**Kick-off: unmanned survey helicopter**

Our survey customers map valleys, power lines and quarries where there is no runway and a manned helicopter costs too much. They want an unmanned survey helicopter that two people bring in a van, fly from a small clearing and take home the same day. We plan to build 20 a year.

**What it carries**
- Payload of 35 kg under the belly. The first is a 4 kg mapping camera: body 150 x 140 mm, 265 mm tall with its lens, four M6 threads on 110 x 100 mm in its top, 28 V at 2 A.
- On the ground, the camera and anything round it stay at least 100 mm clear.

**Limits**
- Mass with the camera, without fuel: 44 kg.
- With rotors turning, it fits a clearing 3.5 m wide.
- In the van, blades off: 2.6 m long, 0.7 m wide, 1.4 m high.
- Fuel is kerosene, the only fuel at the customers' bases. At least 9 litres on board.
- On-board supply: 28 V.

**Duty and environment**
- Air up to 40 °C, light rain, dust, rough grass.
- Hard landings of 3 g at full payload must leave the machine fit to fly.

**Safety**
- If the engine stops, the pilot must still be able to steer it down.
- The engine can be stopped by hand at the machine and from afar by a safety pilot. Neither may take power from the flight controls.

**Cost**
- Build cost of EUR 60,000 at most, without camera.
- EUR 30,000 at most for all tooling together.

Processes and suppliers are open. I expect a verdict on each of these points, including the ones we miss.

## Design

## What the brief asks of the rotors

Take-off mass by the brief's figures is 44 − 4 + 35 + 8 kg of fuel = 83 kg, or 814 N. A 3 g landing puts 814 × 3 / 4 = 610 N on each of four legs if they share it evenly, and I designed for 680 N in case the mass grows. But the feet stand 245 mm ahead of the masts and 80 mm behind. With the balance point under the masts, and the 90 kg of the verdicts, a rear leg takes 883 × 3 × 245 / 325 / 2 = 1,000 N.

| Layout, at the 3.5 m clearing | For | Against |
|---|---|---|
| One 3.1 m rotor and a tail rotor | One head | The tail rotor sits 1.85 m aft. With 0.8 m of nose the body is 2.9 m long, against 2.6. It also takes some 0.7 kW |
| Two rotors on one axis | No tail rotor | About 0.3 m between rotors puts the upper head above 1.4 m. Nested masts, and controls that pass the lower head |
| **Two intermeshing rotors on leaning masts** | No tail rotor, low, every rotor part used twice | Blades must be timed and must clear the other head |

The third wins. Two 2.8 m rotors with hubs 340 mm apart sweep 3.09 m across and cover 7.1 m².

Hover at 40 °C, with 2% more thrust for the lean:
- Lift: 1.15 × 828^1.5 / √(2 × 1.13 × 7.1) = 6.84 kW
- Blade drag: 1.13 / 8 × 0.01 × 0.11 × 4 × 139³ × 1.4 = 2.34 kW

That makes 9.2 kW at the masts.

## Engine and gear train

Kerosene leaves a heavy-fuel piston engine or a turboshaft. A piston engine of this power would weigh several kilograms more and shake the camera. The bought turboshaft weighs 3.6 kg and gives 10.6 kW at 6,400 rpm. It is thirsty and dear, so the savings must come elsewhere.

A 32:72 spur pair, 24:24 mitre gears and 16:48 bevels at each mast give 6.75:1, or 948 rpm. After three meshes at 98% and 600 W for the generator, 9.4 kW reach the masts: 94 Nm, half to each.

| Link | Needs | Has |
|---|---|---|
| Clutch | 10,600 / 670 rad/s = 16 Nm | 25 Nm |
| Freewheel | 16 × 2.25 = 36 Nm | 50 Nm |

The freewheel sits ahead of the split, so the rotors stay timed when the engine stops. The generator is on the rotors' side of it and keeps turning too. The meshes lose about 600 W as heat, so the sumps have fins and two fans blow over the mast housings.

Ground spiral bevels would run quieter, but need gear machines. Straight teeth can be milled, which suits 20 sets a year and the cost aim.

## Keeping the blades apart

The rotors are timed a quarter turn apart. The 48 teeth divide by four, and a 5 mm pin through each sump holds its mast wheel while the pinions are meshed.

Each mast leans 10.5°, so a blade's plane passes 340 × sin 10.5° = 62 mm over the other hub's centre. Head, pitch horn and blade use up most of that. I estimate 20 mm left at full collective plus full cyclic. A lean of 8° would take away 15 of them. The blade narrows to 74 mm where it crosses the other head.

## Heads without flap hinges

A blade pulls 1.15 kg × 99.5² × 0.75 m = 8.5 kN. One spindle runs through the hub and carries both grips, so opposite blades balance each other's pull. Each grip turns on two needle bearings and a thrust bearing.

Mast bending is estimated at 64 Nm. At the cross-bolt holes that is 64,000 / 960 mm³ = 67 MPa in 42CrMo4. It reverses at every turn, so the holes' notch effect and fatigue have still to be worked out.

Blades could be carbon laminate or wood. Laminate needs heated moulds and a lay-up shop, which the tooling money doesn't cover. Quarter-sawn spruce is routed. Beside the root bush, 8,500 N / 727 mm² = 12 MPa, before the 7075 cheeks take their share. Toward the root's end the wood alone would see 8,500 / (2 × 29 × 22) = 6.7 MPa of shear, close to what spruce bears along the grain. So the cheeks' glue must carry the pull, and that joint needs its own sum and a pull test. A brass leading edge brings the outer blade's balance forward against flutter. One bolt holds each blade, so it comes off for the van.

The blade can swing on that bolt until its root meets the fork's floor, 2 mm away, at 3.7°. With 4 mm it would swing 9.2°, and have about 6 mm left over the other head. In flight 23.5 Nm of drag on a blade, against its pull of 8.5 kN and a bolt 140 mm out, swings it back by only some 1.4°.

## Eight servos

Four servos move each swashplate. Pitching one blade takes about 4 Nm, or 100 N at the 40 mm horn. If one servo carried both links, it would need 200 N × 22 mm = 4.4 Nm, against 6 Nm peak. Shared by four, it is 1.1 Nm against 4 Nm rated. Opposed tilt of the two swashplates yaws the machine. The mixer limits it to 2° of pitch, because the rigid heads take it as bending.

## Frame, legs and payload

Two 1.9 mm side plates on cross beams carry everything, with crosses against sideways sway. The legs are two bows of 25.4 x 6.35 mm tube. At a rear post, 1,000 N × 215 mm / 1,508 mm³ = 143 MPa, about 60% of what 6061-T6 bears. The thick wall is there for a sideways slide, which is summed under the verdicts. Posts and saddles clamp the bows, which leaves the tube undrilled there.

The payload's cradle hangs on four isolators rated at 300 N each. In a 3 g landing 35 kg puts 343 × 3 / 4 = 257 N on each, which would throw a 150 N set onto its interlocked plates. A softer set with the same M6 threads comes in the box for the 4 kg camera, to be tried for shake in flight.

## Skins beside a hot exhaust

The canopy closes under the nose, so a one-way draw would lock in it. Rotational moulding makes it in one piece. The body halves and the pod do draw, so they are vacuum formed over single tools.

The exhausts leave sideways through these plastics. Each lagged pipe has a stainless shroud with a 4 mm air ring round the lagging. The shroud runs 40 mm past the pipe's mouth, so the jet pulls cooling air through.

## Materials and processes

| Pieces | Material | Process | What it asks of the shape |
|---|---|---|---|
| Canopy; tank | PA6; HDPE | Rotational moulding | Even wall, openings routed |
| Body halves, pod | ABS | Vacuum forming | Draft, open side |
| Liners, stabilisers, board box | ABS | Printing | Few overhangs |
| Blades | Spruce | Routing | Flat root |
| Hubs, grips, swashplate rings, driver and scissor links | 7075-T6 | Turning, milling | Cutter radii inside |
| Pushrods, pitch rods | 303 stainless | Turning | Plain rod, threaded ends |
| Gear housings, towers | 6061-T6 | Milling, turning | Round spigots |
| Gears, spindles | 16MnCr5 | Cutting, hardening | Grinding stock on journals |
| Masts, cross and input shafts | 42CrMo4 | Turning, grinding | Stepped seats |
| Frame plates | 6061-T6 | Laser, drilling | Flat |
| Bows, skids | 6061-T6 tube | Cold bending | Radii of four diameters or more |
| Exhaust | 304 | Sawing, rolling, welding | Straight pipe |

Engine, clutch, freewheel, bearings, servos, autopilot, radio, generator, battery, pump and fans are bought.

## Leads and hoses

The harness runs aft between tank and gearbox. No wire goes to a turning part. The servo bus passes from servo to servo, with one fused lead for each rotor. A stop switch on the port side and the safety pilot's receiver each drop the engine relay. That stops the pump and shuts the valve, while the servos stay powered. Hoses run from tank to header tank, pump, valve and engine.

## Building and servicing it

1. Frame with tank, then avionics.
2. Gearbox, timed at the bench, then tail spar, engine and exhausts.
3. Servos and swashplates.
4. Landing gear, pod, camera and body.
5. Canopy over the bare masts, then liners.
6. Heads, then blades.

The battery's plug is reached with a cheek liner out. The canopy lifts away only with both heads off, which makes gearbox work slow. I accept that for a close skin.

## Verdicts

| Target | Verdict |
|---|---|
| 44 kg with camera | **Missed**: about 51 kg by estimate. Blades, moulded skins, gearbox, bows and frame bracing are heavy. Will the buyer take 51 kg, plus what a stronger turbine and an outside hand stop add? |
| 35 kg payload | **Missed with a full tank**: take-off would be 90 kg, and 9.4 kW hover about 85, with nothing left to climb. That leaves 30 kg with full fuel, or 35 kg with under 4 litres, and less in heat, which saps the turbine. It needs a stronger one, chosen by its power at 40 °C: hovering there with 90 kg takes 6.84 × (90 / 83)^1.5 + 2.34 = 10.1 kW at the masts, before any climb or added mass. Clutch, freewheel and gears must be recalculated |
| Clearing 3.5 m | Met: 3.09 m |
| Van, 2.6 x 0.7 x 1.4 m | Met: 2.32 m long, 0.63 m wide at the worst head position, 1.20 m high |
| 100 mm clear | Met: pod rim at 135 mm, lens at 159 mm. The cradle's holes fit the camera's 110 x 100 mm |
| Kerosene, 9 litres | Met: about 10 litres |
| 28 V | Met: 8 A in flight is 224 W, from a 500 W generator |
| 3 g landing | **Missed in a sideways slide**, and still to be tested. Straight down, the bows hold by the sum above. A slide with half that load at the ground adds 500 N × 472 mm at a rear post: (1,000 × 215 + 500 × 472) / 1,508 = 299 MPa, above the 240 or so at which 6061-T6 yields. The rear feet must move aft until the legs share evenly. With 680 N on each it would be (680 × 215 + 340 × 472) / 1,508 = 203 MPa; a 3.2 mm wall, with 1,105 mm³, would still reach 278. With 35 kg the isolators see 257 N each, of the 300 N they bear |
| 40 °C, rain, dust, rough grass | To be tested, above all the plastic edges at the exhaust after a hot stop, the turbine's power in heat, and the skids' slide through rough grass |
| Steerable without engine | To be tested; freewheel, generator and battery provide for it |
| Two engine stops | Met from afar. By hand only with the clutch out and the rotors at rest, because the switch lies under the blades' sweep: **missed** with rotors turning. The machine needs a hand stop that can be worked from outside the sweep, after landing as well as before take-off. Only the tail's tip reaches past the blades, and by no more than 100 mm, so a stop there needs a handle far enough aft to keep hand and arm clear. Its reach within the van's 2.6 m, its hold in the tail and its lead have to be worked out |
| Cost and tooling | Not costed. Suppliers' prices must give both sums. Spruce blades, milled straight bevels, single-sided forming tools and doubled rotor parts serve it |

Other weak spots:
- A blade on its lag stop, which it reaches only in starting, has less room over the other head than the 20 mm of flight: by proportion 20 − 14 × 3.7 / 9.2 = 14 mm, to be measured on the first machine.
- Flutter needs a spin test.
- Endurance isn't in the brief, and the turbine's thirst will keep it short.

The model below doesn't have the stronger turbine, the outside hand stop, the rear feet further aft or the softer isolators yet. They, the open tests, the prices and the buyer's answer on mass must all come before release.

design.py (build123d, millimetres) builds the pieces and their assembly, and ends with product, the parts list, where each made piece names the folder of its shop programs. Its other words: bodies: what moves as one, the first standing still; joins: how the copies of a body hold; joints: a tree, each at 0 in the pose drawn; stops: copies that meet at the end of a range; loops: pins that close a linkage; couples: gears, screws, belts and cables; cables: drawn only; order: each copy with the way it comes from, and how far; show: about six seconds of the product at work; carries: the load of its use; yearly: how many are made in a year; spec: the ratings, loads, sizes and flows of such a product; drives: what moves each axis; tools: tool points with their payload; balances: it walks, flies, swims or balances. Part 1 of 5:

FILE: design.py
import contextlib
import functools
import math
from bisect import bisect
from collections import defaultdict, namedtuple

from build123d import *

# Survey helicopter with two intermeshing rotors. x runs aft from the masts, y to starboard.

# Stock
PLATE, BAR, SHEET, DECK, FLOOR_T = 7.94, 12.7, 1.9, 3.04, 2.28
GASKET_T, GASKET = 1, 0.8  # as cut, and squeezed
TUBE_D, TUBE_WALL, BOW_WALL = 25.4, 2.1, 6.35
BEND_R = 102  # four diameters, so that bows and skids are bent cold from T6 tube and keep its strength
PITCH = {3: 0.5, 4: 0.7, 5: 0.8, 6: 1, 8: 1.25, 10: 1.5, 12: 1.75, 16: 2}
CLEAR = {3: 3.4, 4: 4.5, 5: 5.5, 6: 6.6, 8: 9, 10: 11}
LEAD_IN, KEY_FIT, CLINCH_HOLE, GLUE, WASHER_T = 0.5, 0.02, 5.4, 0.1, 0.8
FIT_K5, FIT_N6, PRESS = 0.006, 0.016, 0.02  # what a ground journal has over its size, and a reamed hole under its pin
SEAT_6902, SEAT_6203, SEAT_6004, SEAT_6303, SEAT_6005 = 27.99, 39.98, 41.98, 46.97, 46.97  # N7, press fits in aluminium
SEAT_HK2216, SEAT_HK1516, SEAT_PIVOT = 27.97, 20.97, 41.97
X, Y, Z = Vector(1, 0, 0), Vector(0, 1, 0), Vector(0, 0, 1)

# Rotors. Along a mast, z counts from the hub's centre and h from the gears' apex.
ROTOR_R, HUB_Y, HUB_Z, LEAN, RPM = 1400, 170, 1150, 10.5, 950
STARBOARD_PHASE = -22.5
PORT_PHASE = 90 - STARBOARD_PHASE  # timed a quarter turn apart, as in flight, so that the blades can't meet
BLADE_PITCH, COLLECTIVE, LAG = 6, 8, 3.7
APEX = 300
GEAR_Y, GEAR_Z = HUB_Y - APEX * math.sin(math.radians(LEAN)), HUB_Z - APEX * math.cos(math.radians(LEAN))

# Blade: span, leading edge, trailing edge, thickness, thickest line, trailing edge's thickness
BOLT_X, BOLT_D, ROOT_T, ROOT_HALF, WORKING = 140, 10, 22, 24, (30, -80, 14.5, -3, 1.4)
ROOT = (28, -ROOT_HALF, ROOT_T, ROOT_HALF, ROOT_T)
BLADE = [(102, *ROOT), (214, *ROOT), (350, 29, -45, 16, 5, 3), (460, *WORKING), (1350, *WORKING), (ROTOR_R, 8, -72, 9, -16, 1.4)]
# The brass leading edge brings the outer blade's centre of mass forward to a quarter of the chord, against flutter
NOSE_X, NOSE_Y, NOSE_R, NOSE_PINS = (595, 1345), 24, 7, [(x, 18.5) for x in (670, 970, 1270)]
TONGUE_W, TONGUE_T, TONGUE_L, GROOVE_D = 10, 3, NOSE_X[1] - NOSE_X[0] - 52, 40
CHEEK_X, CHEEK_BOLTS = (112, 210), [(x, s * 11) for x in (178, 200) for s in (1, -1)]
BUSH_D, BUSH_BORE, BUSH_END_D, BUSH_END_L = 18, BOLT_D + 0.03, 14, 2.9
BLADE_SHIM, BOLT_L = 0.5, 40  # the shims are picked to fill the fork, so that the bolt clamps the root
DISC_T, DISC_CONE = 1.1, 0.15  # two nested disc springs, pressed from a cone of 0.45, keep 2.7 kN on the root as the wood works

# Head. It is rigid, with neither flap hinge nor cone angle; the spindle and its needle bearings carry the blades' bending.
HUB_D, HUB_SKIRT_D, HUB_FLAT, SKIRT_FLAT, HUB_TOP, HUB_FOOT, MAST_TOP = 42, 34, 17, 15.5, 17, -48, -14
HUB_BOLTS_Z, HUB_BOLT_HOLE, HUB_SLIT, HUB_SLIT_TOP = (-27, -41), 5.03, 1.6, -20
SPINDLE_D, SPINDLE_TIP_D, SPINDLE_TAPER, SPINDLE_END, SPACER = 22, 15, (38, 60), 87, 3
GRIP_X, GRIP_D, FORK_D, FORK_X, FORK_FLAT = HUB_FLAT + SPACER, 36, 50, 100, 19.5
NEEDLE_W, THRUST_X, THRUST_ROOM = 16, SPINDLE_END - 9, 28.6  # the thrust bearing is centred by the spindle alone
NEEDLES_X = (GRIP_X + LEAD_IN, THRUST_X - NEEDLE_W - 1)
HORN_FLAT, HORN_SCREWS_X, HORN_END, HORN_FOOT, HORN_R, HORN_SLOT = 16, (43, 56), 62, 9.5, 40, PLATE + 0.15
BALL_HALF, ROD_END_L, ROD_GRIP, JAM_NUT = 4, 27, 9, 2.5  # rod end M5
DRIVER_PIN, DRIVER_BUSH, DRIVER_EYE, DRIVER_W, DRIVER_T = 6, (8, 6), 13, 8, 7.8

# Swashplate and its controls
SWASH_Z, LUG_UP, LUG_HALF, LUG_R, PUSH_R, SWASH_BORE, SWASH_OD = -136, 14, 4.5, 45, 72, 50 + FIT_K5, 65
SWASH_TILT = 7  # through lugs and horns it is 8 degrees of cyclic pitch
SWASH_TRAVEL = round(HORN_R * math.sin(math.radians(COLLECTIVE)), 1)
GUIDE_X, GUIDE_PIN_Y, GUIDE_BALL_Y = 22, 46, 62
SCISSOR_ARM, SCISSOR_LINK, KNUCKLE_L, EYE, PIN_D = 32, 49, 19.5, 4.5, 4
PIN_SEAT = PIN_D - PRESS
SERVO_R, SERVO_HORN, SERVO_SEAT, SERVO_PITCH, SERVO_ROWS, SERVO_SHAFT = 50, 22, 26, 75, 17.8, -16.5
SPIDER_R, SPIDER_ARM, SERVO_SWING = 42, 9, 45

# Masts and towers
MAST_D, MAST_FOOT_D, MAST_FOOT_H, MAST_BORE, MAST_BORE_L, FOOT_BORE, FOOT_BORE_L = 25, 22, -11, 14, 105, 12, 85
TOWER_D, TOWER_FOOT_H, ROOF_H, FLANGE_H, TOWER_TOP_H, TOWER_PCD = 54, 24, 30, 36, 132, 70
TOWER_SCREWS = [(TOWER_PCD / 2 * math.cos(math.radians(a)), TOWER_PCD / 2 * math.sin(math.radians(a))) for a in range(5, 360, 60)]
SERVO_H = FLANGE_H + PLATE / 2 + SERVO_PITCH / 2

# Gearing: engine 32:72, mitres 24:24, masts 16:48
Bevel = namedtuple("Bevel", "teeth mate shaft_angle face")
BEVEL_M, BEVEL_ADD, BEVEL_DED, BACKLASH = 2.5, 2.25, 2.75, 0.24
MAST_WHEEL, MAST_PINION, MITRE = Bevel(48, 16, 90 + LEAN, 14), Bevel(16, 48, 90 + LEAN, 14), Bevel(24, 24, 90, 14)
SPUR_M, SPUR_PINION, SPUR_WHEEL = 1.5, 32, 72
SPUR_CENTRES = SPUR_M * (SPUR_PINION + SPUR_WHEEL) / 2
MAST_RATIO, SPUR_RATIO = MAST_WHEEL.teeth / MAST_PINION.teeth, SPUR_WHEEL / SPUR_PINION
ENGINE_Z, ENGINE_WATTS = GEAR_Z + SPUR_CENTRES, 10600
WEB_H, WHEEL_BACK_H, WHEEL_HUB_D, WHEEL_RIM_R = 10.5, 15.5, 32, 46
MITRE_FRONT, MITRE_BACK, SHIM, SHAFT_D, MITRE_BORE, PINION_BORE, FREEWHEEL_D = 20, 37, 1, 17, 16.99, 15, 20
CROSS_BEARING_Y, CROSS_BEARING_W = MITRE_BACK + SHIM, 12
PINION_FRONT, PINION_BACK = 43.5, GEAR_Y - CROSS_BEARING_Y - CROSS_BEARING_W - SHIM
CROSS_END = round(GEAR_Y - PINION_FRONT - 0.5, 1)

# Gearbox housings. The four chambers share one oil bath through the open bearings between them. It is filled at the breather
# to the middle of the sight glass, and each low chamber has its drain. Two fans blow over the mast housings and their finned sumps.
POT_FOOT_H, POT_CEILING_H, POT_TOP_H, POT_BORE, POT_R, POT_RIB_Y, POT_RIB_H = -42, 22, 26, 126, 66.5, 32, (-18, 16)
POT_SCREWS = [(s * x, y) for s in (1, -1) for x, y in ((66, POT_RIB_Y), (66, -POT_RIB_Y), (38, 57))] + [(0, -68.5)]
SUMP_T, SUMP_PAD_Y, FIN_H, FIN_T, FIN_PITCH, FINS, FIN_R = 6, 67, 12, 2.6, 11, 10, 58
DRAIN_R, DRAIN_ROOM, SPUR_DRAIN_AT = 42, 20, (12, -52)
# Timing: a 5 mm pin through each sump's drain hole holds the mast wheel at this phase while the pinions are meshed, and proves it afterwards.
RIGGING_PHASE, RIGGING_D = (PORT_PHASE + STARBOARD_PHASE) / 2, 5
FAN, FAN_T, FAN_PITCH, FAN_AT, FAN_LIFT = 80, 25, 71.5, (112, -16), 10
CASE_HALF, CASE_R, CASE_BORE, SLEEVE_PILOT, SLEEVE_FACE, SLEEVE_END = 40, 39, 66, 50, 33, 52.5
SLEEVE_COLLAR_D, SLEEVE_COLLAR_Y, COLLAR_ROOM = 69.4, 38, 70  # each mast housing clamps a sleeve by its collar against a step in the case
SENSOR_Y, OIL_SENSOR_AT = 28.4, (-24, -6)  # the speed sensor stands over the mitre gear's teeth, on the rotors' side of the freewheel
CASE_SCREWS = [(s * 30, t * 27) for s in (1, -1) for t in (1, -1)]
SPUR_X, SPUR_FLOOR_X, WHEEL_X, COVER_X, COVER_T, NECK_X = 80, 86, 90, 106, 6, 36
LUG_X, COVER_FACE = SPUR_X - PLATE, COVER_X + COVER_T
WHEEL_ROOM, PINION_ROOM, SPUR_WALL, SPUR_BOSS_D = 57.5, 27.5, 4, 50
COVER_DOWELS = [(s * 44, 57) for s in (1, -1)]
COVER_SCREWS = [(0, -63), (55, -31), (-55, -31), (57, 26), (-57, 26), (30, SPUR_CENTRES + 26), (-30, SPUR_CENTRES + 26)]
CLUTCH_SCREWS = [(s * 18, t * 18) for s in (1, -1) for t in (1, -1)]
ENGINE_SCREWS = [(s * 31, t * 31) for s in (1, -1) for t in (1, -1)]
GENERATOR_EAR, CLUTCH_X, ENGINE_X, FLANGE_T, FLANGE_R = 38, 124, 175, 6, 50
EXHAUST_X, EXHAUST_D, EXHAUST_WALL, EXHAUST_DROOP, EXHAUST_RUN = 258, 38.1, 1.2, 7, (70, 236)
LAGGING_D, LAGGING_RUN = 48, (108, 228)
# A shroud stands between each lagged pipe and the skins. It runs on past the pipe's mouth, so that the jet draws cooling air through it from under the heat shield
SHROUD_BORE, SHROUD_T, SHROUD_RUN, SHROUD_EDGE = 56, 0.61, (92, 276), 0.2
VANES, VANE_T, VANE_SLOT, VANE_TIP_R, VANE_L = 3, 1.21, 1.4, 30, LAGGING_RUN[0] - SHROUD_RUN[0]

# Frame
FRAME_Y, BEAM_H, BEAM_SCREW, MOUNT_Y, FLOOR_SCREW_Y = 100, 22, 5.5, 65, 40
FRONT_BOW_X, REAR_BOW_X, BEAM_Z, TRAY_BEAM_Z = -200, 35, 541, 635
FLOOR_BEAMS_X, TRAY_BEAMS_X = (FRONT_BOW_X, REAR_BOW_X, 170), (-520, -290)
BEAMS = [(x, BEAM_Z) for x in FLOOR_BEAMS_X] + [(x, TRAY_BEAM_Z) for x in TRAY_BEAMS_X]
SPACERS = [(-440, 722), (255, 660)]
# Crosses brace the frame sideways: one stands at each end of the tank, and one lies between each of these and the gearbox.
UPRIGHTS_X, UPRIGHT_Z, LEVEL_BRACE_X, LEVEL_BRACE_Z, BRACE_BAR, BRACE_FOOT = FLOOR_BEAMS_X[::2], (556, 776), (81, 195), 783, 10, 16
BULKHEAD_X, BULKHEAD_Y, BULKHEAD_SCREWS_Z = LUG_X + PLATE / 2, 159, (783, 760)
TAIL_BULKHEADS_X, TAIL_SCREWS_Z, STEADY_Y, STEADY_Z = (200, 322), (779, 801), 28, 866
STEADY_X, STEADY_PIN, STEADY_PIN_L = 328, 6, 12  # the hot engine grows aft along two shoulder screws
SPAR_Z, SPAR_X = 848, (190, 1250)
SHIELD_X, SHIELD_TOP, SHIELD_FOOT, SHIELD_T, SHIELD_SCREWS_X, SHIELD_SCREW_Z, SHIELD_CHAMFER = (216, 400), 1005, 796, 1.21, (234, 300), 804, 40
SHIELD_HEEL, SHIELD_TAIL_Z = 308, 900
FRAME_OUTLINE = [(-556, 620), (-556, 712), (-300, 760), (-212, 792), (150, 792), (185, 812), (336, 812), (336, 770), (225, 560), (185, 529), (-215, 529), (-300, 606), (-445, 606)]
FRAME_NODES = dict(a=(-524, 634), b=(-540, 700), c=(-430, 624), d=(-400, 722), e=(-290, 630), f=(-290, 748), g=(-200, 568), h=(-130, 716), i=(-76, 768),
                   k=(35, 543), l=(76, 768), m=(152, 568), n=(170, 768), o=(255, 660), q=(-85, 540))
FRAME_WINDOWS, FRAME_WEB = ("abd", "acd", "cde", "def", "efh", "egh", "fhi", "ghq", "hqk", "hkl", "klm", "lmn", "mno"), 16

# Fuel system and equipment
FLOOR_X, FLOOR_Z, TANK_X, TANK, TANK_R, TANK_WALL, STRAPS_X = (-208, 214), BEAM_Z + BEAM_H / 2, -36, (310, 190, 190), 25, 2.5, (-100, 70)
TANK_Z = FLOOR_Z + FLOOR_T + TANK[2] / 2
BUFFER_H, BUFFER_NUT, MOUNT_NUT, VENT_AT = 20, 6, 8, (-230, 45)
TRAY_X, TRAY_HALF, TRAY_Z = (-685, -215), 92, TRAY_BEAM_Z + BEAM_H / 2 + BUFFER_H
Unit = namedtuple("Unit", "x y length width height")
BATTERY, AUTOPILOT, RADIO = Unit(-600, 0, 110, 140, 56), Unit(-450, -45, 100, 70, 36), Unit(-450, 45, 90, 56, 22)
ENGINE_CONTROL, RECEIVER, LINK_AERIAL_X = Unit(-247, 0, 50, 64, 22), Unit(-245, -64, 44, 36, 16), -672
HEADER, PUMP, VALVE = Unit(142, -50, 40, 70, 70), Unit(142, 45, 34, 70, 32), Unit(197, 0, 26, 56, 30)
BOARD, BOARD_T, BOARD_LIFT = (80, 76), 1.6, 8
BOARD_HOLES = [(s * (BOARD[0] / 2 - 4.5), t * (BOARD[1] / 2 - 4.5)) for s in (1, -1) for t in (1, -1)]
POWER_BOARD_AT, MIXER_BOARD_AT, SOCKET_H = (-345, 45), (-345, -45), 5
POWER_PLUGS = dict(battery=(-32, 16), generator=(-6, 31), engine=(31, 8), servos=(31, -4), camera=(31, -20), avionics=(-32, -8), stop=(10, -32), fans=(-10, -32))
MIXER_PLUGS = dict(feed=(14, 29), starboard=(31, 13), port=(31, -13), autopilot=(-34, 0))
BOX_X, BOX, BOX_WALL, BOX_EYE_X, LID_T, LID_EAVES = POWER_BOARD_AT[0], (88, 172, 60), 2, 39, 2, 3
# The leads that leave the boards' box, each by a notch under the lid: end (-1 is the front), y, diameter
BOX_LEADS = dict(battery=(-1, 61, 6), avionics=(-1, 37, 3), autopilot=(-1, -45, 3), generator=(1, 76, 6), engine=(1, 53, 4), camera=(1, 25, 4), stop=(1, 13, 3),
                 fans=(1, -12, 3), starboard=(1, -32, 5), port=(1, -58, 5))

# Landing gear and camera pod
SKID_Y, SKID_Z, SKID_X, SKID_FRONT_R, SKID_TURNS, SKID_TIPS = 280, TUBE_D / 2, (-475, 301), 150, (75, 92), (36, 38)
BOW_Z, BOW_TOP_Y, KNEE_Z, LEG_RAKE, LEG_FOOT_Z, PLUG_PIN_Z, PLUG_TOP_Z = 472, 122, 320, 45, 29, 56, 66
LEGS_X, PANEL_BOLTS_Z, PANEL_T = (FRONT_BOW_X - LEG_RAKE, REAR_BOW_X + LEG_RAKE), (175, 240), 3
PANEL = [(-298, 148, 25), (388, 152, 12), (345, 345, 30), (226, 399, 60), (165, 470, 30), (-143, 472, 30), (-358, 232, 50)]
LEG_FORK_D, LEG_FORK_FLAT, LEG_FORK_FOOT, SKID_BOLT_HOLE = 36, 17, -7, 6.2
# A post and a saddle clamp each bow on each side, so that the tube isn't drilled where it bends most
CLAMP_W, CLAMP_HALF, CLAMP_SCREW, CLAMP_GAP, POST_EAR, POST_HALF, POST_FORK, POST_SEAT, SADDLE_EAR = 19.05, 25, 19, 1, 16, 10, 5, 20, 12.5
POST_WAY, POD_Z, POD_TOP, POD_WALL = 25, 135, 452, 1.5
POD_SCREWS = [(x, s * MOUNT_Y) for x in (-120, -20) for s in (1, -1)]
CAMERA_X, CAMERA_MOUNT, CAMERA_SCREWS = -35, (125, 62), (55, 50)
LEAD_X, GROMMET_HOLE, PAYLOAD_KG = CAMERA_X - 60, 14, 35
CAMERA_BUFFERS = [(CAMERA_X + s * CAMERA_MOUNT[0], t * CAMERA_MOUNT[1]) for s in (1, -1) for t in (1, -1)]
GEAR_BOLTS = [(x, s * MOUNT_Y) for x in (FRONT_BOW_X, REAR_BOW_X) for s in (1, -1)]
PAYLOAD_Z = POD_TOP - POD_WALL - DECK
CRADLE_Z = PAYLOAD_Z - BUFFER_H - DECK

# Skins, in rows: x, lowest z, highest z, half-width toward the top, half-width toward the bottom, fullness
BODY = [(-822, 666, 688, 10, 10, 2), (-810, 630, 724, 44, 42, 2.1), (-768, 594, 782, 92, 78, 2.4), (-700, 568, 836, 134, 94, 2.7), (-590, 544, 906, 180, 106, 3.1),
        (-450, 519, 976, 224, 116, 3.6), (-300, 499, 1024, 256, 122, 4.2), (-150, 491, 1056, 277, 126, 4.8), (0, 489, 1075, 285, 128, 5.2), (130, 489, 1080, 274, 126, 4.8),
        (235, 496, 1076, 244, 120, 4), (282, 530, 1072, 222, 114, 3.6), (324, 622, 1067, 198, 106, 3.2), (368, 732, 1059, 168, 94, 3), (412, 800, 1048, 136, 83, 2.9),
        (460, 821, 1034, 108, 73, 2.8), (510, 825, 1006, 80, 63, 2.7), (555, 825, 964, 62, 56, 2.7), (620, 825, 951, 54, 51, 2.7), (780, 824, 939, 46, 45, 2.7),
        (1150, 823, 923, 35, 35, 2.7), (1420, 826, 912, 26, 26, 2.7), (1470, 840, 910, 22, 22, 2.6), (1500, 884, 908, 10, 10, 2.2)]
# The canopy is one shell that laps over the lower body. Its nose is held by the inlets' liners, and its crown by one screw in a post on the clutch housing
CANOPY_WALL, CANOPY_LAP, CROWN_X, CROWN_POST = 2, 8, ENGINE_X - FLANGE_T / 2, 90
CANOPY_LIFT = 35  # with the heads off, it lifts away so many degrees forward of upright
CROWN_Z = ENGINE_Z + FLANGE_R + CROWN_POST + CANOPY_WALL
CANOPY = [(-822, 668, 686, 8, 8, 2), (-810, 630, 724, 44, 42, 2.1), (-768, 594, 782, 92, 78, 2.4), (-700, 567, 836, 132, 98, 2.7), (-590, 541, 904, 174, 120, 3.1),
          (-450, 516, 973, 212, 160, 3.6), (-300, 496, 1019, 238, 196, 4.2), (-150, 488, 1050, 254, 220, 4.8), (0, 486, 1068, 260, 228, 5.2), (CROWN_X, 500, CROWN_Z, 250, 226, 4.7),
          (300, 580, 1066, 214, 200, 3.8), (412, 690, 1045, 154, 148, 3.1), (480, 760, 1022, 110, 108, 2.8), (540, 810, 990, 76, 76, 2.6), (590, 850, 950, 44, 44, 2.4)]
POD = [(x, POD_Z, *row) for x, *row in [(-668, 150, 14, 16, 2), (-660, 185, 50, 60, 2.4), (-620, 222, 90, 118, 2.8), (-520, 285, 120, 178, 3.2), (-400, 358, 135, 225, 3.6),
       (-290, 426, 142, 252, 4), (-220, 459, 148, 260, 4.6), (-100, 466, 150, 262, 5), (70, 465, 150, 262, 5), (140, 448, 145, 255, 4.5), (230, 372, 130, 228, 3.6),
       (305, 265, 100, 170, 3), (340, 190, 50, 80, 2.4), (348, 150, 14, 18, 2)]]
SKIN, DRAFT, SEAM_Z, SEAM_RISE, CHIN_X = 1.5, math.tan(math.radians(3)), 793, 18, -585
SEAM_GAP, CHIN_GAP, KEEL_GAP, TIP_R = 2.6, 4.5, 0.5, 6
SEAM = Plane((0, 0, SEAM_Z), x_dir=X.rotate(Axis.Y, -SEAM_RISE), z_dir=Z.rotate(Axis.Y, -SEAM_RISE))
INLET, NOTCH_R = [(-748, 671, 18), (-478, 671, 30), (-486, 850, 44), (-640, 768, 200)], 40
BODY_NOTCH_AT, BODY_NOTCH_D = (EXHAUST_X + 8, 881), 50  # with the canopy's notch, it leaves an air gap all round the exhaust's shroud
LINER_LIP, LINER_WALL, LINER_GAP, LINER_BLEND, LINER_SCREWS = 6, 1.6, 0.6, 8, [(-540, 700), (-502, 711)]
LINER_FLOOR = [(-780, 68), (-575, FRAME_Y + SHEET), (-440, FRAME_Y + SHEET)]  # x, y
LINER_VENTS_Z, LINER_VENT, LINER_VENT_Y = range(708, 790, 13), (30, 7), 129
MAST_WAY_Y, MAST_WAY_R, MAST_WAY_TAIL = 153, 57, (52, 30)  # each opening runs out aft, so that the canopy lifts off forward
# Where the skins are screwed on: x, z, the standoff's length
BODY_POSTS = [(-430, 624, 30), (-224, 579, 30), (150, 575, 30), (-130, 716, 80), (258, 750, 60)]
Former = namedtuple("Former", "x half screws_z")
FRONT_FORMER, MIDDLE_FORMER, REAR_FORMER = Former(640, 48, (885,)), Former(962, 37, (877,)), Former(1230, 29, (866, 885))
FORMERS = (FRONT_FORMER, MIDDLE_FORMER, REAR_FORMER)
BOOM_TIE = (1400, 22.5, 869)
BODY_SPOTS = [(x, FRAME_Y + SHEET + n, z) for x, z, n in BODY_POSTS] + [(f.x, f.half, z) for f in FORMERS for z in f.screws_z] + [BOOM_TIE]
SKIN_FIXED_X, SKIN_GROWTH = BODY_POSTS[-1][0], 0.0023  # the black skins slide on slots, by what ABS gains on aluminium in 35 K
SPOT_R, SWITCH_AT, SWITCH_D, FILLER_AT, FILLER_D = 6.5, (-392, 578), 19, (-352, 590), 12
AERIAL_FOOT_Z, AERIAL_TOP_Z = 900, 1004
# Stabiliser: y, z, leading edge's x, trailing edge's x, thickness
STABILISER, STABILISER_FOOT = [(20, 873, 1168, 1345, 14), (265, 802, 1160, 1290, 9)], (16, 23, 39)
STABILISER_SPACER_D, STABILISER_PEG_D, STABILISER_PEG_Y = 8, 5, (18, 53)


# Features

Hole = namedtuple("Hole", "at along d depth kind pitch")


def plain(at, along, d, depth):
    return Hole(Vector(at), Vector(along), d, depth, "plain", 0)


def reamed(at, along, d, depth):
    return Hole(Vector(at), Vector(along), d, depth, "reamed", 0)


def tapped(at, along, d, depth, through=False, pitch=None):
    return Hole(Vector(at), Vector(along), d, depth, "through" if through else "blind", pitch or PITCH[d])


def drill_depth(hole):
    return hole.depth + 2 * hole.pitch * (hole.kind == "blind")


def drilled(holes):
    """Cuts a table of holes in the part that is being built."""
    cutters = [Solid.make_cylinder(h.d / 2, h.depth, Plane(h.at, z_dir=h.along)) for h in holes]
    add(cutters, mode=Mode.SUBTRACT)
    cores = [Solid.make_cylinder((h.d - h.pitch) / 2, drill_depth(h), Plane(h.at, z_dir=h.along)) for h in holes if h.kind == "blind"]
    if cores:
        add(cores, mode=Mode.SUBTRACT)


def outline(points, plane=Plane.XY, chamfered=False):
    """A closed face through points (u, v); a third number rounds that corner, or chamfers it."""
    edges, corners = [], []
    for k, p in enumerate(points):
        here, size = Vector(*p[:2]), p[2] if len(p) > 2 else 0
        a, b = ((Vector(*points[i % len(points)][:2]) - here).normalized() for i in (k - 1, k + 1))
        half = math.radians(a.get_angle(b)) / 2
        leg = size if chamfered else size / math.tan(half)
        corners.append((here + a * leg, here + (a + b).normalized() * (size / math.sin(half) - size) if size else here, here + b * leg, size))
    for (start, middle, end, size), following in zip(corners, corners[1:] + corners[:1]):
        if size:
            edges.append(Edge.make_line(start, end) if chamfered else Edge.make_three_point_arc(start, middle, end))
        if (following[0] - end).length > 1e-6:
            edges.append(Edge.make_line(end, following[0]))
    face = Face(Wire(edges))
    return (face if face.normal_at().Z > 0 else -face).moved(plane.location)


def half_section(points):
    """The face that a turned piece is revolved from: points (radius, z, chamfer)."""
    return outline(points, Plane.XZ, chamfered=True)


def ring(bore, outside, z0, z1, edge=0):
    return [(bore / 2, z0, edge * bool(bore)), (outside / 2, z0, edge), (outside / 2, z1, edge), (bore / 2, z1, edge * bool(bore))]


def blended(face, radius):
    """The face with its inside corners filled to a cutter's radius."""
    return Face(face.outer_wire().offset_2d(radius).offset_2d(-radius))


def window(corners, web, radius):
    """The opening in a three-cornered bay of a truss."""
    a, b, c = (Vector(*p) for p in corners)
    sides = [(b - c).length, (c - a).length, (a - b).length]
    centre, inner = (a * sides[0] + b * sides[1] + c * sides[2]) / sum(sides), (b - a).cross(c - a).length / sum(sides)
    return outline([(*tuple(centre + (p - centre) * (1 - web / 2 / inner))[:2], radius) for p in (a, b, c)])


Seat = namedtuple("Seat", "radius z key turn", defaults=[0])


def key_seat(radius, z, key, turn):
    """A keyway for a DIN 6885 A key (width, length, depth in the shaft), in a shaft along z, turned from its +x side."""
    with BuildPart(mode=Mode.PRIVATE) as seat:
        with BuildSketch(Plane((radius - key[2], 0, z), x_dir=Z, z_dir=X)):
            SlotOverall(key[1] - KEY_FIT, key[0] - KEY_FIT)
        extrude(amount=key[0])
    return seat.part.rotate(Axis.Z, turn)


def keyway(bore, key):
    """The keyway in a hub, on its +x side."""
    return Solid.make_box(keyway_top(bore, key), key[0], 200, Plane((0, -key[0] / 2, -100)))


def keyway_top(bore, key):
    return bore / 2 + key[0] - key[2] + 0.3


MAST_KEY, LONG_KEY, SHORT_KEY = (6, 20, 3.5), (5, 16, 3), (5, 14, 3)



def row_at(rows, x):
    """The row at x, on curves that pass through the given rows and never overshoot them."""
    def rate(i):
        return [(v - u) / (rows[i + 1][0] - rows[i][0]) for u, v in zip(rows[i], rows[i + 1])]

    def slope(i):
        if i in (0, len(rows) - 1):
            return rate(min(i, len(rows) - 2))
        return [2 * p * q / (p + q) if p * q > 0 else 0 for p, q in zip(rate(i - 1), rate(i))]

    k = min(max(bisect([r[0] for r in rows], x) - 1, 0), len(rows) - 2)
    h = rows[k + 1][0] - rows[k][0]
    t = (x - rows[k][0]) / h
    return [(1 + 2 * t) * (1 - t) ** 2 * a + t * (1 - t) ** 2 * h * p + t * t * (3 - 2 * t) * b + t * t * (t - 1) * h * q
            for a, b, p, q in zip(rows[k], rows[k + 1], slope(k), slope(k + 1))]


def squircle(turn, fullness):
    s, c = math.sin(turn), math.cos(turn)
    r = (abs(s) ** fullness + abs(c) ** fullness) ** (-1 / fullness)
    return r * s, r * c


def body_point(x, turn):
    """The starboard side of the fuselage, from the crown (turn 0) to the belly (pi)."""
    _, z0, z1, top, low, fullness = row_at(BODY, x)
    u, v = squircle(turn, fullness)
    y = u * (low + (top - low) * (v + 1) / 2)
    return Vector(x, y, (z0 + z1) / 2 + v * ((z1 - z0) / 2 - DRAFT * y))


def canopy_point(x, turn):
    """The canopy, from the crown (turn 0) down its starboard side."""
    _, z0, z1, top, low, fullness = row_at(CANOPY, x)
    u, v = squircle(turn, fullness)
    return Vector(x, u * (low + (top - low) * (v + 1) / 2), (z0 + z1) / 2 + v * (z1 - z0) / 2)


def pod_point(x, turn):
    """The camera pod, from its port rim (turn 0) over the top to its starboard rim (pi)."""
    _, z0, z1, top, low, fullness = row_at(POD, x)
    v, u = squircle(turn, fullness)
    return Vector(x, -u * (low + (top - low) * v), z0 + v * (z1 - z0))


def inward(point, x, turn):
    turn = min(max(turn, 0.002), math.pi - 0.002)
    return (point(x, turn + 0.001) - point(x, turn - 0.001)).cross(point(x + 0.5, turn) - point(x - 0.5, turn)).normalized()


def on_body(x, z, side):
    """The plane that touches the fuselage's side at x, z; its z points outward."""
    low, high = 0, math.pi
    for _ in range(30):
        turn = (low + high) / 2
        low, high = (turn, high) if body_point(x, turn).Z > z else (low, turn)
    p, n = body_point(x, turn), -inward(body_point, x, turn)
    return Plane((p.X, side * p.Y, p.Z), z_dir=(n.X, side * n.Y, n.Z))


def stations(rows, step):
    """Places of sections, evenly spaced along the skin."""
    xs = list(range(rows[0][0], rows[-1][0] + 1))
    sizes, run = [row_at(rows, x)[1:5] for x in xs], [0]
    for a, b in zip(sizes, sizes[1:]):
        run.append(run[-1] + math.hypot(1, max(abs(u - v) for u, v in zip(a, b))))
    count = round(run[-1] / step)
    spots = [(bisect(run, s := run[-1] * k / count) - 1, s) for k in range(1, count)]
    return [xs[0], *(xs[i] + (s - run[i]) / (run[i + 1] - run[i]) for i, s in spots), xs[-1]]


def lofted(point, rows, wall, plane, pull, step=40, count=24):
    """The solid under a skin, or under its inside face if a wall is given. It is flat on the side away from the pull."""
    xs, arcs = stations(rows, step), []
    for x in xs:
        points = []
        for k in range(count + 1):
            p = point(x, math.pi * k / count)
            shift = inward(point, x, math.pi * k / count) * wall
            if k in (0, count):
                shift -= pull * shift.dot(pull)
            if x in (xs[0], xs[-1]):
                shift = Vector(wall if x == xs[0] else -wall, shift.Y, shift.Z)
            points.append(plane.to_local_coords(p + shift))
        arcs.append(Wire([Edge.make_spline(points, parameters=list(range(count + 1)))]))
    skin = Shell.make_loft(arcs).faces()[0]
    edges = skin.edges().sort_by(SortBy.LENGTH)
    chords = [Edge.make_line(e @ 0, e @ 1) for e in edges[:2]]
    return Solid(Shell([skin, *(Face(Wire([e, c])) for e, c in zip(edges, chords)), Face(Wire([*edges[2:], *chords]))])).fix()


def between(outer, inner, pull):
    """The skin between two such solids, open on their flat side."""
    floors = [solid.faces().filter_by(GeomType.PLANE).filter_by(Axis((0, 0, 0), pull)).sort_by(SortBy.AREA)[-1] for solid in (outer, inner)]
    faces = [face for solid, floor in zip((outer, inner), floors) for face in solid.faces() if face != floor]
    return Solid(Shell([*faces, Face(floors[0].outer_wire(), [floors[1].outer_wire()])])).fix()


def hull(wall):
    """The starboard half of the fuselage in the seam's axes, with a flat let in at each screw."""
    r = SPOT_R + wall * math.tan(math.pi / 8)
    flats = [Plane(SEAM.to_local_coords(Vector(x, y + SKIN - wall, z)), z_dir=Y) for x, y, z in BODY_SPOTS]
    dimples = [Solid.make_loft([Wire.make_circle(r + rise, flat.offset(rise)) for rise in (0, 10, 25)]) for flat in flats]
    return lofted(body_point, BODY, wall, SEAM, Y).cut(*dimples)


def seam_holes(holes):
    return [h._replace(at=SEAM.to_local_coords(h.at), along=SEAM.to_local_coords(h.along + SEAM.origin)) for h in holes]


def skin_slots(side):
    """Each slot is three holes in a row. The stabilisers' pegs and spacers pass the skin at the rear former."""
    holes = []
    for x, y, z in BODY_SPOTS:
        d = {REAR_FORMER.screws_z[0]: STABILISER_PEG_D + 0.6, REAR_FORMER.screws_z[1]: STABILISER_SPACER_D + 0.4}[z] if x == REAR_FORMER.x else CLEAR[4] + 0.5
        travel = round(SKIN_GROWTH * abs(x - SKIN_FIXED_X), 1) * ((x, y, z) != BOOM_TIE)
        holes += [plain((x + k * travel, side * (y + SKIN), z), (0, -side, 0), d, SKIN + 1) for k in ((0, -1, 1) if travel > 0.5 else (0,))]
    return holes


def body_holes(side):
    """Rows of holes open the posts' ways to the keel, so that the half comes off with the landing gear on."""
    holes = skin_slots(side) + [plain((x, side * MOUNT_Y * k / 8, 488), Z, POST_WAY, 26) for x in (FRONT_BOW_X, REAR_BOW_X) for k in range(10)]
    holes += [plain((MIDDLE_FORMER.x, 0, 935), -Z, 12, 10), plain((LEAD_X, 0, 486), Z, GROMMET_HOLE, 10)]
    notch = on_body(*BODY_NOTCH_AT, side)
    holes += [plain(notch.origin + notch.z_dir, -notch.z_dir, BODY_NOTCH_D, 6)]
    if side > 0:
        holes += [plain((*VENT_AT, 488), Z, 5, 20)]
    else:
        holes += [plain(p.origin + p.z_dir, -p.z_dir, d, 6) for p, d in ((on_body(*SWITCH_AT, side), SWITCH_D), (on_body(*FILLER_AT, side), FILLER_D))]
    return seam_holes(holes)


@functools.cache
def canopy_form(wall, step=36, count=28):
    """The solid under the canopy, or under a face that lies so far inside it. Its belly and tail are trimmed off later."""
    xs, rings = stations(CANOPY, step), []
    for x in xs:
        side = []
        for k in range(count + 1):
            shift = inward(canopy_point, x, math.pi * k / count) * wall
            if x in (xs[0], xs[-1]):
                shift = Vector(wall * (x == xs[0]), shift.Y, shift.Z)
            side.append(canopy_point(x, math.pi * k / count) + shift)
        points = side[:0:-1] + [Vector(p.X, -p.Y, p.Z) for p in side[:-1]]
        rings.append(Wire([Edge.make_spline(points, periodic=True, parameters=list(range(2 * count + 1)))]))
    return Solid.make_loft(rings)


def canopy_edge():
    """All that lies below the canopy's edge, with the chin's step and the exhaust's notch, seen from the side."""
    def on_seam(u, v, radius=0):
        p = SEAM.from_local_coords((u, 0, v))
        return p.X, p.Z, radius

    def on_edge(point, way):
        height = SEAM.to_local_coords(Vector(point.X, 0, point.Y)).Z + CANOPY_LAP
        p = point - way * (height / way.dot(Y.rotate(Axis.Z, SEAM_RISE)))
        return p.X, p.Y

    pipe_z = ENGINE_Z - row_at(CANOPY, EXHAUST_X)[3] * math.tan(math.radians(EXHAUST_DROOP))
    apex = Vector(EXHAUST_X - NOTCH_R, pipe_z + NOTCH_R / math.tan(math.radians(CANOPY_LIFT / 2)))
    notch = [on_edge(apex, Y), (apex.X, apex.Y, NOTCH_R), on_edge(apex, Y.rotate(Axis.Z, CANOPY_LIFT))]
    return outline([on_seam(CHIN_X, -500), on_seam(CHIN_X, -CANOPY_LAP, 10), *notch, on_seam(800, -CANOPY_LAP), on_seam(800, -500)], Plane.XZ)


def inlet(inset):
    """The cheek's air inlet, seen from the side."""
    face = outline(INLET)
    return (Face(face.outer_wire().offset_2d(-inset)) if inset else face).moved(Plane.XZ.location)


def mast_way(side):
    """The opening round a mast and its links, seen from above."""
    x, r = MAST_WAY_TAIL
    c = (MAST_WAY_R - r) / x
    s = math.sqrt(1 - c * c)
    a, b = Vector(MAST_WAY_R * c, MAST_WAY_R * s), Vector(x + r * c, r * s)
    a2, b2 = Vector(a.X, -a.Y), Vector(b.X, -b.Y)
    edges = [Edge.make_three_point_arc(a, (-MAST_WAY_R, 0), a2), Edge.make_line(a2, b2), Edge.make_three_point_arc(b2, (x + r, 0), b), Edge.make_line(b, a)]
    return Face(Wire(edges)).moved(Pos(0, side * MAST_WAY_Y, HUB_Z))


CANOPY_HOLES = [plain((CROWN_X, 0, CROWN_Z + 0.5), -Z, CLEAR[4] + 0.5, CANOPY_WALL + 1)]


def make_canopy():
    with BuildPart() as canopy:
        add(between(canopy_form(0), canopy_form(CANOPY_WALL), X))
        extrude(canopy_edge(), amount=400, both=True, mode=Mode.SUBTRACT)
        extrude(inlet(LINER_LIP - LINER_GAP), amount=400, both=True, mode=Mode.SUBTRACT)
        for side in (1, -1):
            extrude(mast_way(side), amount=APEX / 2, dir=-Z, mode=Mode.SUBTRACT)
        drilled(CANOPY_HOLES)
    return canopy.part


def liner_tub(inset, lift):
    """The recess in the starboard cheek, so far inside the inlet's outline and so far over the back of its floor."""
    front, knee, back = ((x, y + lift) for x, y in LINER_FLOOR)
    with BuildPart(mode=Mode.PRIVATE) as tub:
        extrude(inlet(inset), amount=300, dir=Y)
        extrude(outline([front, (*knee, 200), back, (back[0], 280), (front[0], 280)]), amount=HUB_Z, mode=Mode.INTERSECT)
        floor = Compound([f for f in tub.faces() if f.normal_at().Y < -0.5])
        fillet([e for e in floor.edges() if abs((e % 0.5).Z) < 0.999 or e.length < 1], LINER_BLEND - lift)
    return tub.part


@functools.cache
def inlet_liner():
    """A tub that is screwed to the side frame. Its lip holds the canopy's cheek, and the air passes the slots in its rear wall."""
    with BuildPart(mode=Mode.PRIVATE) as liner:
        extrude(inlet(0).moved(Pos(0, LINER_FLOOR[0][1])), amount=200, dir=Y)
        add(canopy_form(-LINER_GAP), mode=Mode.SUBTRACT)
        add(liner_tub(LINER_LIP, 0))
        add(canopy_form(-LINER_GAP - LINER_WALL), mode=Mode.INTERSECT)
        add(liner_tub(LINER_LIP + LINER_WALL, LINER_WALL), mode=Mode.SUBTRACT)
        with BuildSketch(Plane.YZ.offset(INLET[1][0])):
            with Locations(*[(LINER_VENT_Y, z) for z in LINER_VENTS_Z]):
                SlotOverall(*LINER_VENT)
        extrude(amount=-50, mode=Mode.SUBTRACT)
        drilled([plain((x, FRAME_Y, z), Y, CLEAR[4], 10) for x, z in LINER_SCREWS])
    return liner.part


def make_starboard_liner():
    with BuildPart() as liner:
        add(inlet_liner())
    return liner.part


def make_port_liner():
    with BuildPart() as liner:
        add(inlet_liner().mirror(Plane.XZ))
    return liner.part


def body_form(wall):
    form = hull(wall)
    tip = form.faces().filter_by(GeomType.PLANE).sort_by(Axis.X)[-1]
    return form.fillet(TIP_R - wall, tip.edges().sort_by(SortBy.LENGTH)[-1:])


@functools.cache
def body_half():
    with BuildPart(mode=Mode.PRIVATE) as body:
        add(between(body_form(0), body_form(SKIN), Y))
        extrude(outline([(CHIN_X + CHIN_GAP, -500), (CHIN_X + CHIN_GAP, -SEAM_GAP), (1600, -SEAM_GAP), (1600, -500)], Plane.XZ.offset(-KEEL_GAP / 2)), amount=400, dir=Y, mode=Mode.INTERSECT)
    return body.part


def make_starboard_body():
    with BuildPart() as body:
        add(body_half())
        drilled(body_holes(1))
    return body.part


def make_port_body():
    with BuildPart() as body:
        add(body_half().mirror(Plane.XZ))
        drilled(body_holes(-1))
    return body.part


@functools.cache
def pod_form(wall):
    return lofted(pod_point, POD, wall, Plane.XY, Z, 26, 32).cut(Solid.make_box(2000, 800, 100, Plane((-1000, -400, POD_TOP - wall))))


POD_HOLES = ([plain((x, y, POD_TOP), -Z, POST_WAY, 3) for x, y in GEAR_BOLTS] + [plain((x, y, POD_TOP + 1), -Z, 13, 5) for x, y in CAMERA_BUFFERS]
             + [plain((x, y, POD_TOP), -Z, CLEAR[4] + 0.5, 3) for x, y in POD_SCREWS] + [plain((LEAD_X, 0, POD_TOP), -Z, GROMMET_HOLE, 3)])


def make_pod():
    with BuildPart() as pod:
        add(between(pod_form(0), pod_form(POD_WALL), Z))
        drilled(POD_HOLES)
    return pod.part


def make_side_panel():
    with BuildPart() as panel:
        with BuildSketch():
            add(outline(PANEL))
            with Locations(*[(x, z) for x in LEGS_X for z in PANEL_BOLTS_Z]):
                Circle(CLEAR[4] / 2, mode=Mode.SUBTRACT)
        extrude(amount=PANEL_T)
    return panel.part


def aerofoil(plane, nose, tail, thick, crest, edge):
    """A symmetric section in a plane's x and y: round from the nose to the thickest line, then falling to a blunt trailing edge."""
    edges = []
    for s in (1, -1):
        front = [(crest + (nose - crest) * math.cos(a), s * thick / 2 * math.sin(a)) for a in (0, 0.3, 0.7, 1.1, math.pi / 2)]
        back = [(crest + (tail - crest) * t, s * (thick - (thick - edge) * t ** 1.6) / 2) for t in (0, 0.25, 0.5, 0.75, 1)]
        edges += [Edge.make_spline(front, [(0, s), (tail - nose, 0)], parameters=[0, 0.2, 0.45, 0.7, 1]), Edge.make_spline(back, parameters=[0, 0.25, 0.5, 0.75, 1])]
    wire = Wire([edges[0], edges[1], Edge.make_line((tail, edge / 2), (tail, -edge / 2)), edges[3], edges[2]])
    return Face(wire).moved(plane.location)


@functools.cache
def stabiliser():
    (half_x, half_z, face_y), (peg_z, screw_z) = STABILISER_FOOT, REAR_FORMER.screws_z
    with BuildPart(mode=Mode.PRIVATE) as wing:
        loft([aerofoil(Plane.XZ.offset(-y).shift_origin((0, y, z)), nose, tail, thick, nose + 0.3 * (tail - nose), 1.6) for y, z, nose, tail, thick in STABILISER], ruled=True)
        with BuildSketch(Plane.XZ.offset(-face_y)):
            with Locations((REAR_FORMER.x, sum(REAR_FORMER.screws_z) / 2)):
                RectangleRounded(2 * half_x, 2 * half_z, 8)
        extrude(amount=face_y - 22)
        add(lofted(body_point, BODY, -1, SEAM, Y).moved(SEAM.location), mode=Mode.SUBTRACT)
        # A spacer and a peg are glued in, and stand on the former itself
        drilled([plain((REAR_FORMER.x, face_y, screw_z), -Y, STABILISER_SPACER_D + 2 * GLUE, face_y - REAR_FORMER.half),
                 plain((REAR_FORMER.x, STABILISER_PEG_Y[1], peg_z), -Y, STABILISER_PEG_D + 2 * GLUE, STABILISER_PEG_Y[1] - REAR_FORMER.half)])
    return wing.part


def make_starboard_stabiliser():
    with BuildPart() as wing:
        add(stabiliser())
    return wing.part


def make_port_stabiliser():
    with BuildPart() as wing:
        add(stabiliser().mirror(Plane.XZ))
    return wing.part


# Landing gear

def bent_tube(corners, wall):
    """A tube through points (x, y, z, bend radius)."""
    points, edges = [Vector(*c[:3]) for c in corners], []
    start = points[0]
    for before, here, after, corner in zip(points, points[1:], points[2:], corners[1:]):
        a, b = (before - here).normalized(), (after - here).normalized()
        half, r = math.radians(a.get_angle(b)) / 2, corner[3]
        arc = here + a * (r / math.tan(half)), here + (a + b).normalized() * (r / math.sin(half) - r), here + b * (r / math.tan(half))
        edges += [Edge.make_line(start, arc[0]), Edge.make_three_point_arc(*arc)]
        start = arc[2]
    with BuildPart(mode=Mode.PRIVATE) as tube:
        with BuildSketch(Plane(points[0], z_dir=points[1] - points[0])):
            Circle(TUBE_D / 2)
            Circle(TUBE_D / 2 - wall, mode=Mode.SUBTRACT)
        sweep(path=Wire([*edges, Edge.make_line(start, points[-1])]))
    return tube.part


BOW_PATH = [(-LEG_RAKE, -SKID_Y, LEG_FOOT_Z), (-LEG_RAKE, -SKID_Y, KNEE_Z, BEND_R), (0, -BOW_TOP_Y, BOW_Z, BEND_R),
            (0, BOW_TOP_Y, BOW_Z, BEND_R), (-LEG_RAKE, SKID_Y, KNEE_Z, BEND_R), (-LEG_RAKE, SKID_Y, LEG_FOOT_Z)]
BOW_HOLES = [h for s in (1, -1) for h in (reamed((-LEG_RAKE - TUBE_D / 2, s * SKID_Y, PLUG_PIN_Z), X, PIN_SEAT, TUBE_D),
                                          *(plain((-LEG_RAKE, s * (SKID_Y + TUBE_D / 2), z), -Y * s, CLEAR[4], TUBE_D) for z in PANEL_BOLTS_Z))]


def make_bow():
    with BuildPart() as bow:
        add(bent_tube(BOW_PATH, BOW_WALL))
        drilled(BOW_HOLES)
    return bow.part


def skid_end(way, x, radius, turn, straight):
    leg, a = radius * math.tan(math.radians(turn / 2)), math.radians(turn)
    return [(x + way * leg, 0, 0, radius), (x + way * (leg + (leg + straight) * math.cos(a)), 0, (leg + straight) * math.sin(a))]


SKID_PATH = skid_end(-1, SKID_X[0], SKID_FRONT_R, SKID_TURNS[0], SKID_TIPS[0])[::-1] + skid_end(1, SKID_X[1], BEND_R, SKID_TURNS[1], SKID_TIPS[1])
SKID_HOLES = [plain((x, TUBE_D / 2, 0), -Y, SKID_BOLT_HOLE, TUBE_D) for x in LEGS_X]  # crosswise, where the tube's bending stress is nil


def make_skid():
    with BuildPart() as skid:
        add(bent_tube(SKID_PATH, TUBE_WALL))
        drilled(SKID_HOLES)
    return skid.part


LEG_SPIGOT_D = TUBE_D - 2 * BOW_WALL - 0.1
LEG_PLUG = [(0, LEG_FORK_FOOT), (LEG_FORK_D / 2, LEG_FORK_FOOT), (LEG_FORK_D / 2, LEG_FOOT_Z - SKID_Z, 3), (LEG_SPIGOT_D / 2, LEG_FOOT_Z - SKID_Z),
            (LEG_SPIGOT_D / 2, PLUG_TOP_Z - SKID_Z, 1), (0, PLUG_TOP_Z - SKID_Z)]

LEG_PLUG_HOLES = [plain((0, LEG_FORK_FLAT, 0), -Y, SKID_BOLT_HOLE, 2 * LEG_FORK_FLAT), reamed((-11, 0, PLUG_PIN_Z - SKID_Z), X, PIN_D, 22)]


def make_leg_plug():  # it straddles the skid
    with BuildPart() as plug:
        revolve(half_section(LEG_PLUG), Axis.Z)
        Box(LEG_FORK_D + 2, 2 * LEG_FORK_FLAT, 200, mode=Mode.INTERSECT)
        with BuildSketch(Plane.YZ):
            with Locations((0, LEG_FORK_FOOT)):
                SlotCenterToCenter(-2 * LEG_FORK_FOOT, TUBE_D, rotation=90)
        extrude(amount=LEG_FORK_D, both=True, mode=Mode.SUBTRACT)
        drilled(LEG_PLUG_HOLES)
    return plug.part


# Post and saddle are drawn across the bow, which runs along their z through the origin.
POST_H, SADDLE_H, POST_SLOT = BEAM_Z - BEAM_H / 2 - BOW_Z, BOW_Z - POD_TOP + POD_WALL, BAR + 0.7
POST_HOLES = [plain((0, CLAMP_GAP / 2, CLAMP_W / 2), Y, CLEAR[6], POST_H), *(tapped((s * CLAMP_SCREW, CLAMP_GAP / 2, CLAMP_W / 2), Y, 5, POST_EAR - CLAMP_GAP / 2, True) for s in (1, -1))]
POST_COUNTERBORE = plain((0, 0, CLAMP_W / 2), Y, 11, POST_SEAT)
SADDLE_HOLES = [tapped((0, -SADDLE_H, CLAMP_W / 2), Y, 6, SADDLE_H - TUBE_D / 2 + 0.5, True), *(plain((s * CLAMP_SCREW, -SADDLE_EAR, CLAMP_W / 2), Y, CLEAR[5], SADDLE_EAR) for s in (1, -1))]


def clamp_half(half):
    with BuildPart(mode=Mode.PRIVATE) as clamp:
        with BuildSketch():
            add(outline(half + [(-p[0], *p[1:]) for p in half[::-1]]))
            Circle(TUBE_D / 2, mode=Mode.SUBTRACT)
        extrude(amount=CLAMP_W)
    return clamp.part


def post_blank():
    return clamp_half([(CLAMP_HALF, CLAMP_GAP / 2), (CLAMP_HALF, POST_EAR, 2), (POST_HALF, POST_EAR, 4.5), (POST_HALF, POST_H + POST_FORK, 1)])


def make_gear_post():
    with BuildPart() as post:
        add(post_blank())
        with Locations((0, POST_H + POST_FORK, CLAMP_W / 2)):
            Box(POST_SLOT, 2 * POST_FORK, CLAMP_W, mode=Mode.SUBTRACT)  # takes the cross beam
        drilled([*POST_HOLES, POST_COUNTERBORE])
    return post.part


def saddle_blank():
    """Its boss passes through the pod, and carries the payload plate."""
    return clamp_half([(CLAMP_HALF, -CLAMP_GAP / 2), (CLAMP_HALF, -SADDLE_EAR, 1), (12, -SADDLE_EAR, 4.5), (6, -SADDLE_H)])


def make_saddle():
    with BuildPart() as saddle:
        add(saddle_blank())
        drilled(SADDLE_HOLES)
    return saddle.part


# Blades and heads

def nose_pin_holes(top):
    return [plain((x, y, top), -Z, 3 + GLUE, 2 * top) for x, y in NOSE_PINS]


def nose_plan(gap=0):
    """The leading edge's place, seen from above."""
    x0, x1 = NOSE_X[0] - gap, NOSE_X[1] + gap
    return outline([(x0, NOSE_Y, NOSE_R + gap), (x1, NOSE_Y, NOSE_R + gap), (x1, NOSE_Y + 42, NOSE_R), (x0, NOSE_Y + 42, NOSE_R)])


BUSH_HOLE = plain((BOLT_X, 0, ROOT_T / 2), -Z, BUSH_D + GLUE, ROOT_T)
BLADE_HOLES = [*(plain((x, y, ROOT_T / 2), -Z, 4 + GLUE, ROOT_T) for x, y in CHEEK_BOLTS), *nose_pin_holes(ROOT_T / 2)]
GROOVE_AT, GROOVE_T = (sum(NOSE_X) / 2, NOSE_Y - TONGUE_W - 2 * GLUE + GROOVE_D / 2), TONGUE_T + 2 * GLUE


# Each pair of finished blades is matched to 0.5 g and 0.5 mm of balance point, with lacquer on the lighter one.
def make_blade():
    with BuildPart() as blade:
        loft([aerofoil(Plane.YZ.offset(x), *section) for x, *section in BLADE], ruled=True)
        extrude(nose_plan(GLUE), amount=ROOT_T, both=True, mode=Mode.SUBTRACT)
        with BuildSketch():
            with Locations(GROOVE_AT):
                SlotCenterToCenter(TONGUE_L, GROOVE_D)
        extrude(amount=GROOVE_T / 2, both=True, mode=Mode.SUBTRACT)
        drilled([BUSH_HOLE, *BLADE_HOLES])
    return blade.part


def make_leading_edge():
    with BuildPart() as nose:
        extrude(aerofoil(Plane.YZ.offset(NOSE_X[0] - 1), *WORKING), amount=NOSE_X[1] - NOSE_X[0] + 2, dir=X)
        extrude(nose_plan(), amount=ROOT_T, both=True, mode=Mode.INTERSECT)
        with Locations((GROOVE_AT[0], NOSE_Y - TONGUE_W / 2)):
            Box(TONGUE_L, TONGUE_W, TONGUE_T)
        drilled(nose_pin_holes(TONGUE_T / 2))
    return nose.part


ROOT_CHEEK_HOLES = [reamed((BOLT_X, 0, DECK), -Z, BUSH_END_D - PRESS, DECK), *(plain((x, y, DECK), -Z, 4 + GLUE, DECK) for x, y in CHEEK_BOLTS)]


def make_root_cheek():  # bonded to the bare wood, and bolted through it
    with BuildPart() as cheek:
        extrude(outline([(CHEEK_X[0], -ROOT_HALF, 4), (CHEEK_X[1], -ROOT_HALF, 12), (CHEEK_X[1], ROOT_HALF, 12), (CHEEK_X[0], ROOT_HALF, 4)]), amount=DECK)
        drilled(ROOT_CHEEK_HOLES)
    return cheek.part


BUSH_HALF = ROOT_T / 2 + BUSH_END_L
ROOT_BUSH = [(BUSH_BORE / 2, -BUSH_HALF), (BUSH_END_D / 2, -BUSH_HALF, 0.3), (BUSH_END_D / 2, -ROOT_T / 2), (BUSH_D / 2, -ROOT_T / 2, 0.3),
             (BUSH_D / 2, ROOT_T / 2, 0.3), (BUSH_END_D / 2, ROOT_T / 2), (BUSH_END_D / 2, BUSH_HALF, 0.3), (BUSH_BORE / 2, BUSH_HALF)]


def make_root_bush():  # bears on the blade bolt, and keeps the clamp's load off the wood
    with BuildPart() as bush:
        revolve(half_section(ROOT_BUSH), Axis.Z)
    return bush.part


HUB = [(0, MAST_TOP), (MAST_D / 2, MAST_TOP), (MAST_D / 2, HUB_FOOT, LEAD_IN), (HUB_SKIRT_D / 2, HUB_FOOT, 1), (HUB_SKIRT_D / 2, HUB_SLIT_TOP),
       (HUB_D / 2, 1 - HUB_TOP), (HUB_D / 2, HUB_TOP, 3), (0, HUB_TOP)]
HUB_HOLES = [reamed((HUB_FLAT, 0, 0), -X, SPINDLE_D - 0.03, 2 * HUB_FLAT), *(reamed((SKIRT_FLAT, 0, z), -X, HUB_BOLT_HOLE, 2 * SKIRT_FLAT) for z in HUB_BOLTS_Z)]


def make_hub():
    with BuildPart() as hub:
        revolve(half_section(HUB), Axis.Z)
        Box(2 * HUB_FLAT, 60, 200, mode=Mode.INTERSECT)
        with Locations(*[(s * (SKIRT_FLAT + HUB_D / 2), 0, HUB_SLIT_TOP) for s in (1, -1)]):
            Box(HUB_D, HUB_D, -HUB_FOOT, align=(Align.CENTER, Align.CENTER, Align.MAX), mode=Mode.SUBTRACT)  # seats for the cross bolts
        with Locations((0, 0, HUB_SLIT_TOP)):
            Box(HUB_SLIT, HUB_D, -HUB_FOOT, align=(Align.CENTER, Align.CENTER, Align.MAX), mode=Mode.SUBTRACT)  # the cross bolts draw the skirt onto the mast
        drilled(HUB_HOLES)
    return hub.part


SPINDLE_HALF = [(SPINDLE_D / 2, SPINDLE_TAPER[0]), (SPINDLE_TIP_D / 2, SPINDLE_TAPER[1]), (SPINDLE_TIP_D / 2, SPINDLE_END, LEAD_IN), (0, SPINDLE_END)]
SPINDLE = [(r, -z, *edge) for r, z, *edge in SPINDLE_HALF[::-1]] + SPINDLE_HALF
SPINDLE_HOLES = [tapped((0, 0, s * SPINDLE_END), -Z * s, 8, 20) for s in (1, -1)]


def make_spindle():  # the needles run on it
    with BuildPart() as spindle:
        revolve(half_section(SPINDLE), Axis.Z)
        drilled(SPINDLE_HOLES)
    return spindle.part


GRIP_SPACER, END_WASHER = ring(SPINDLE_D + 0.1, 32, 0, SPACER - 0.1), ring(8.4, 27, 0, 3)


def make_grip_spacer():  # takes the grip's end play at rest, and keeps the grease in
    with BuildPart() as spacer:
        revolve(half_section(GRIP_SPACER), Axis.Z)
    return spacer.part


def make_end_washer():
    with BuildPart() as washer:
        revolve(half_section(END_WASHER), Axis.Z)
    return washer.part


# The grip lies along its own z; its x is toward the trailing edge.
GRIP_END, FORK_GAP, GRIP_STEP_X = BOLT_X + FORK_D / 2, ROOT_T + 2 * DECK + 2 * BLADE_SHIM, sum(SPINDLE_TAPER) / 2
GRIP = [(SEAT_HK2216 / 2, GRIP_X, LEAD_IN), (GRIP_D / 2, GRIP_X, 1), (GRIP_D / 2, FORK_X - 20), (FORK_D / 2, FORK_X - 7), (FORK_D / 2, GRIP_END), (THRUST_ROOM / 2, GRIP_END), (THRUST_ROOM / 2, THRUST_X),
        (SEAT_HK1516 / 2, THRUST_X), (SEAT_HK1516 / 2, GRIP_STEP_X, LEAD_IN), (SPINDLE_D / 2 + 0.5, GRIP_STEP_X), (SPINDLE_D / 2 + 0.5, NEEDLES_X[0] + NEEDLE_W), (SEAT_HK2216 / 2, NEEDLES_X[0] + NEEDLE_W)]
GRIP_HOLES = [reamed((0, FORK_FLAT, BOLT_X), -Y, BOLT_D, 2 * FORK_FLAT), *(tapped((HORN_FLAT, 0, z), -X, 4, 6, True) for z in HORN_SCREWS_X)]
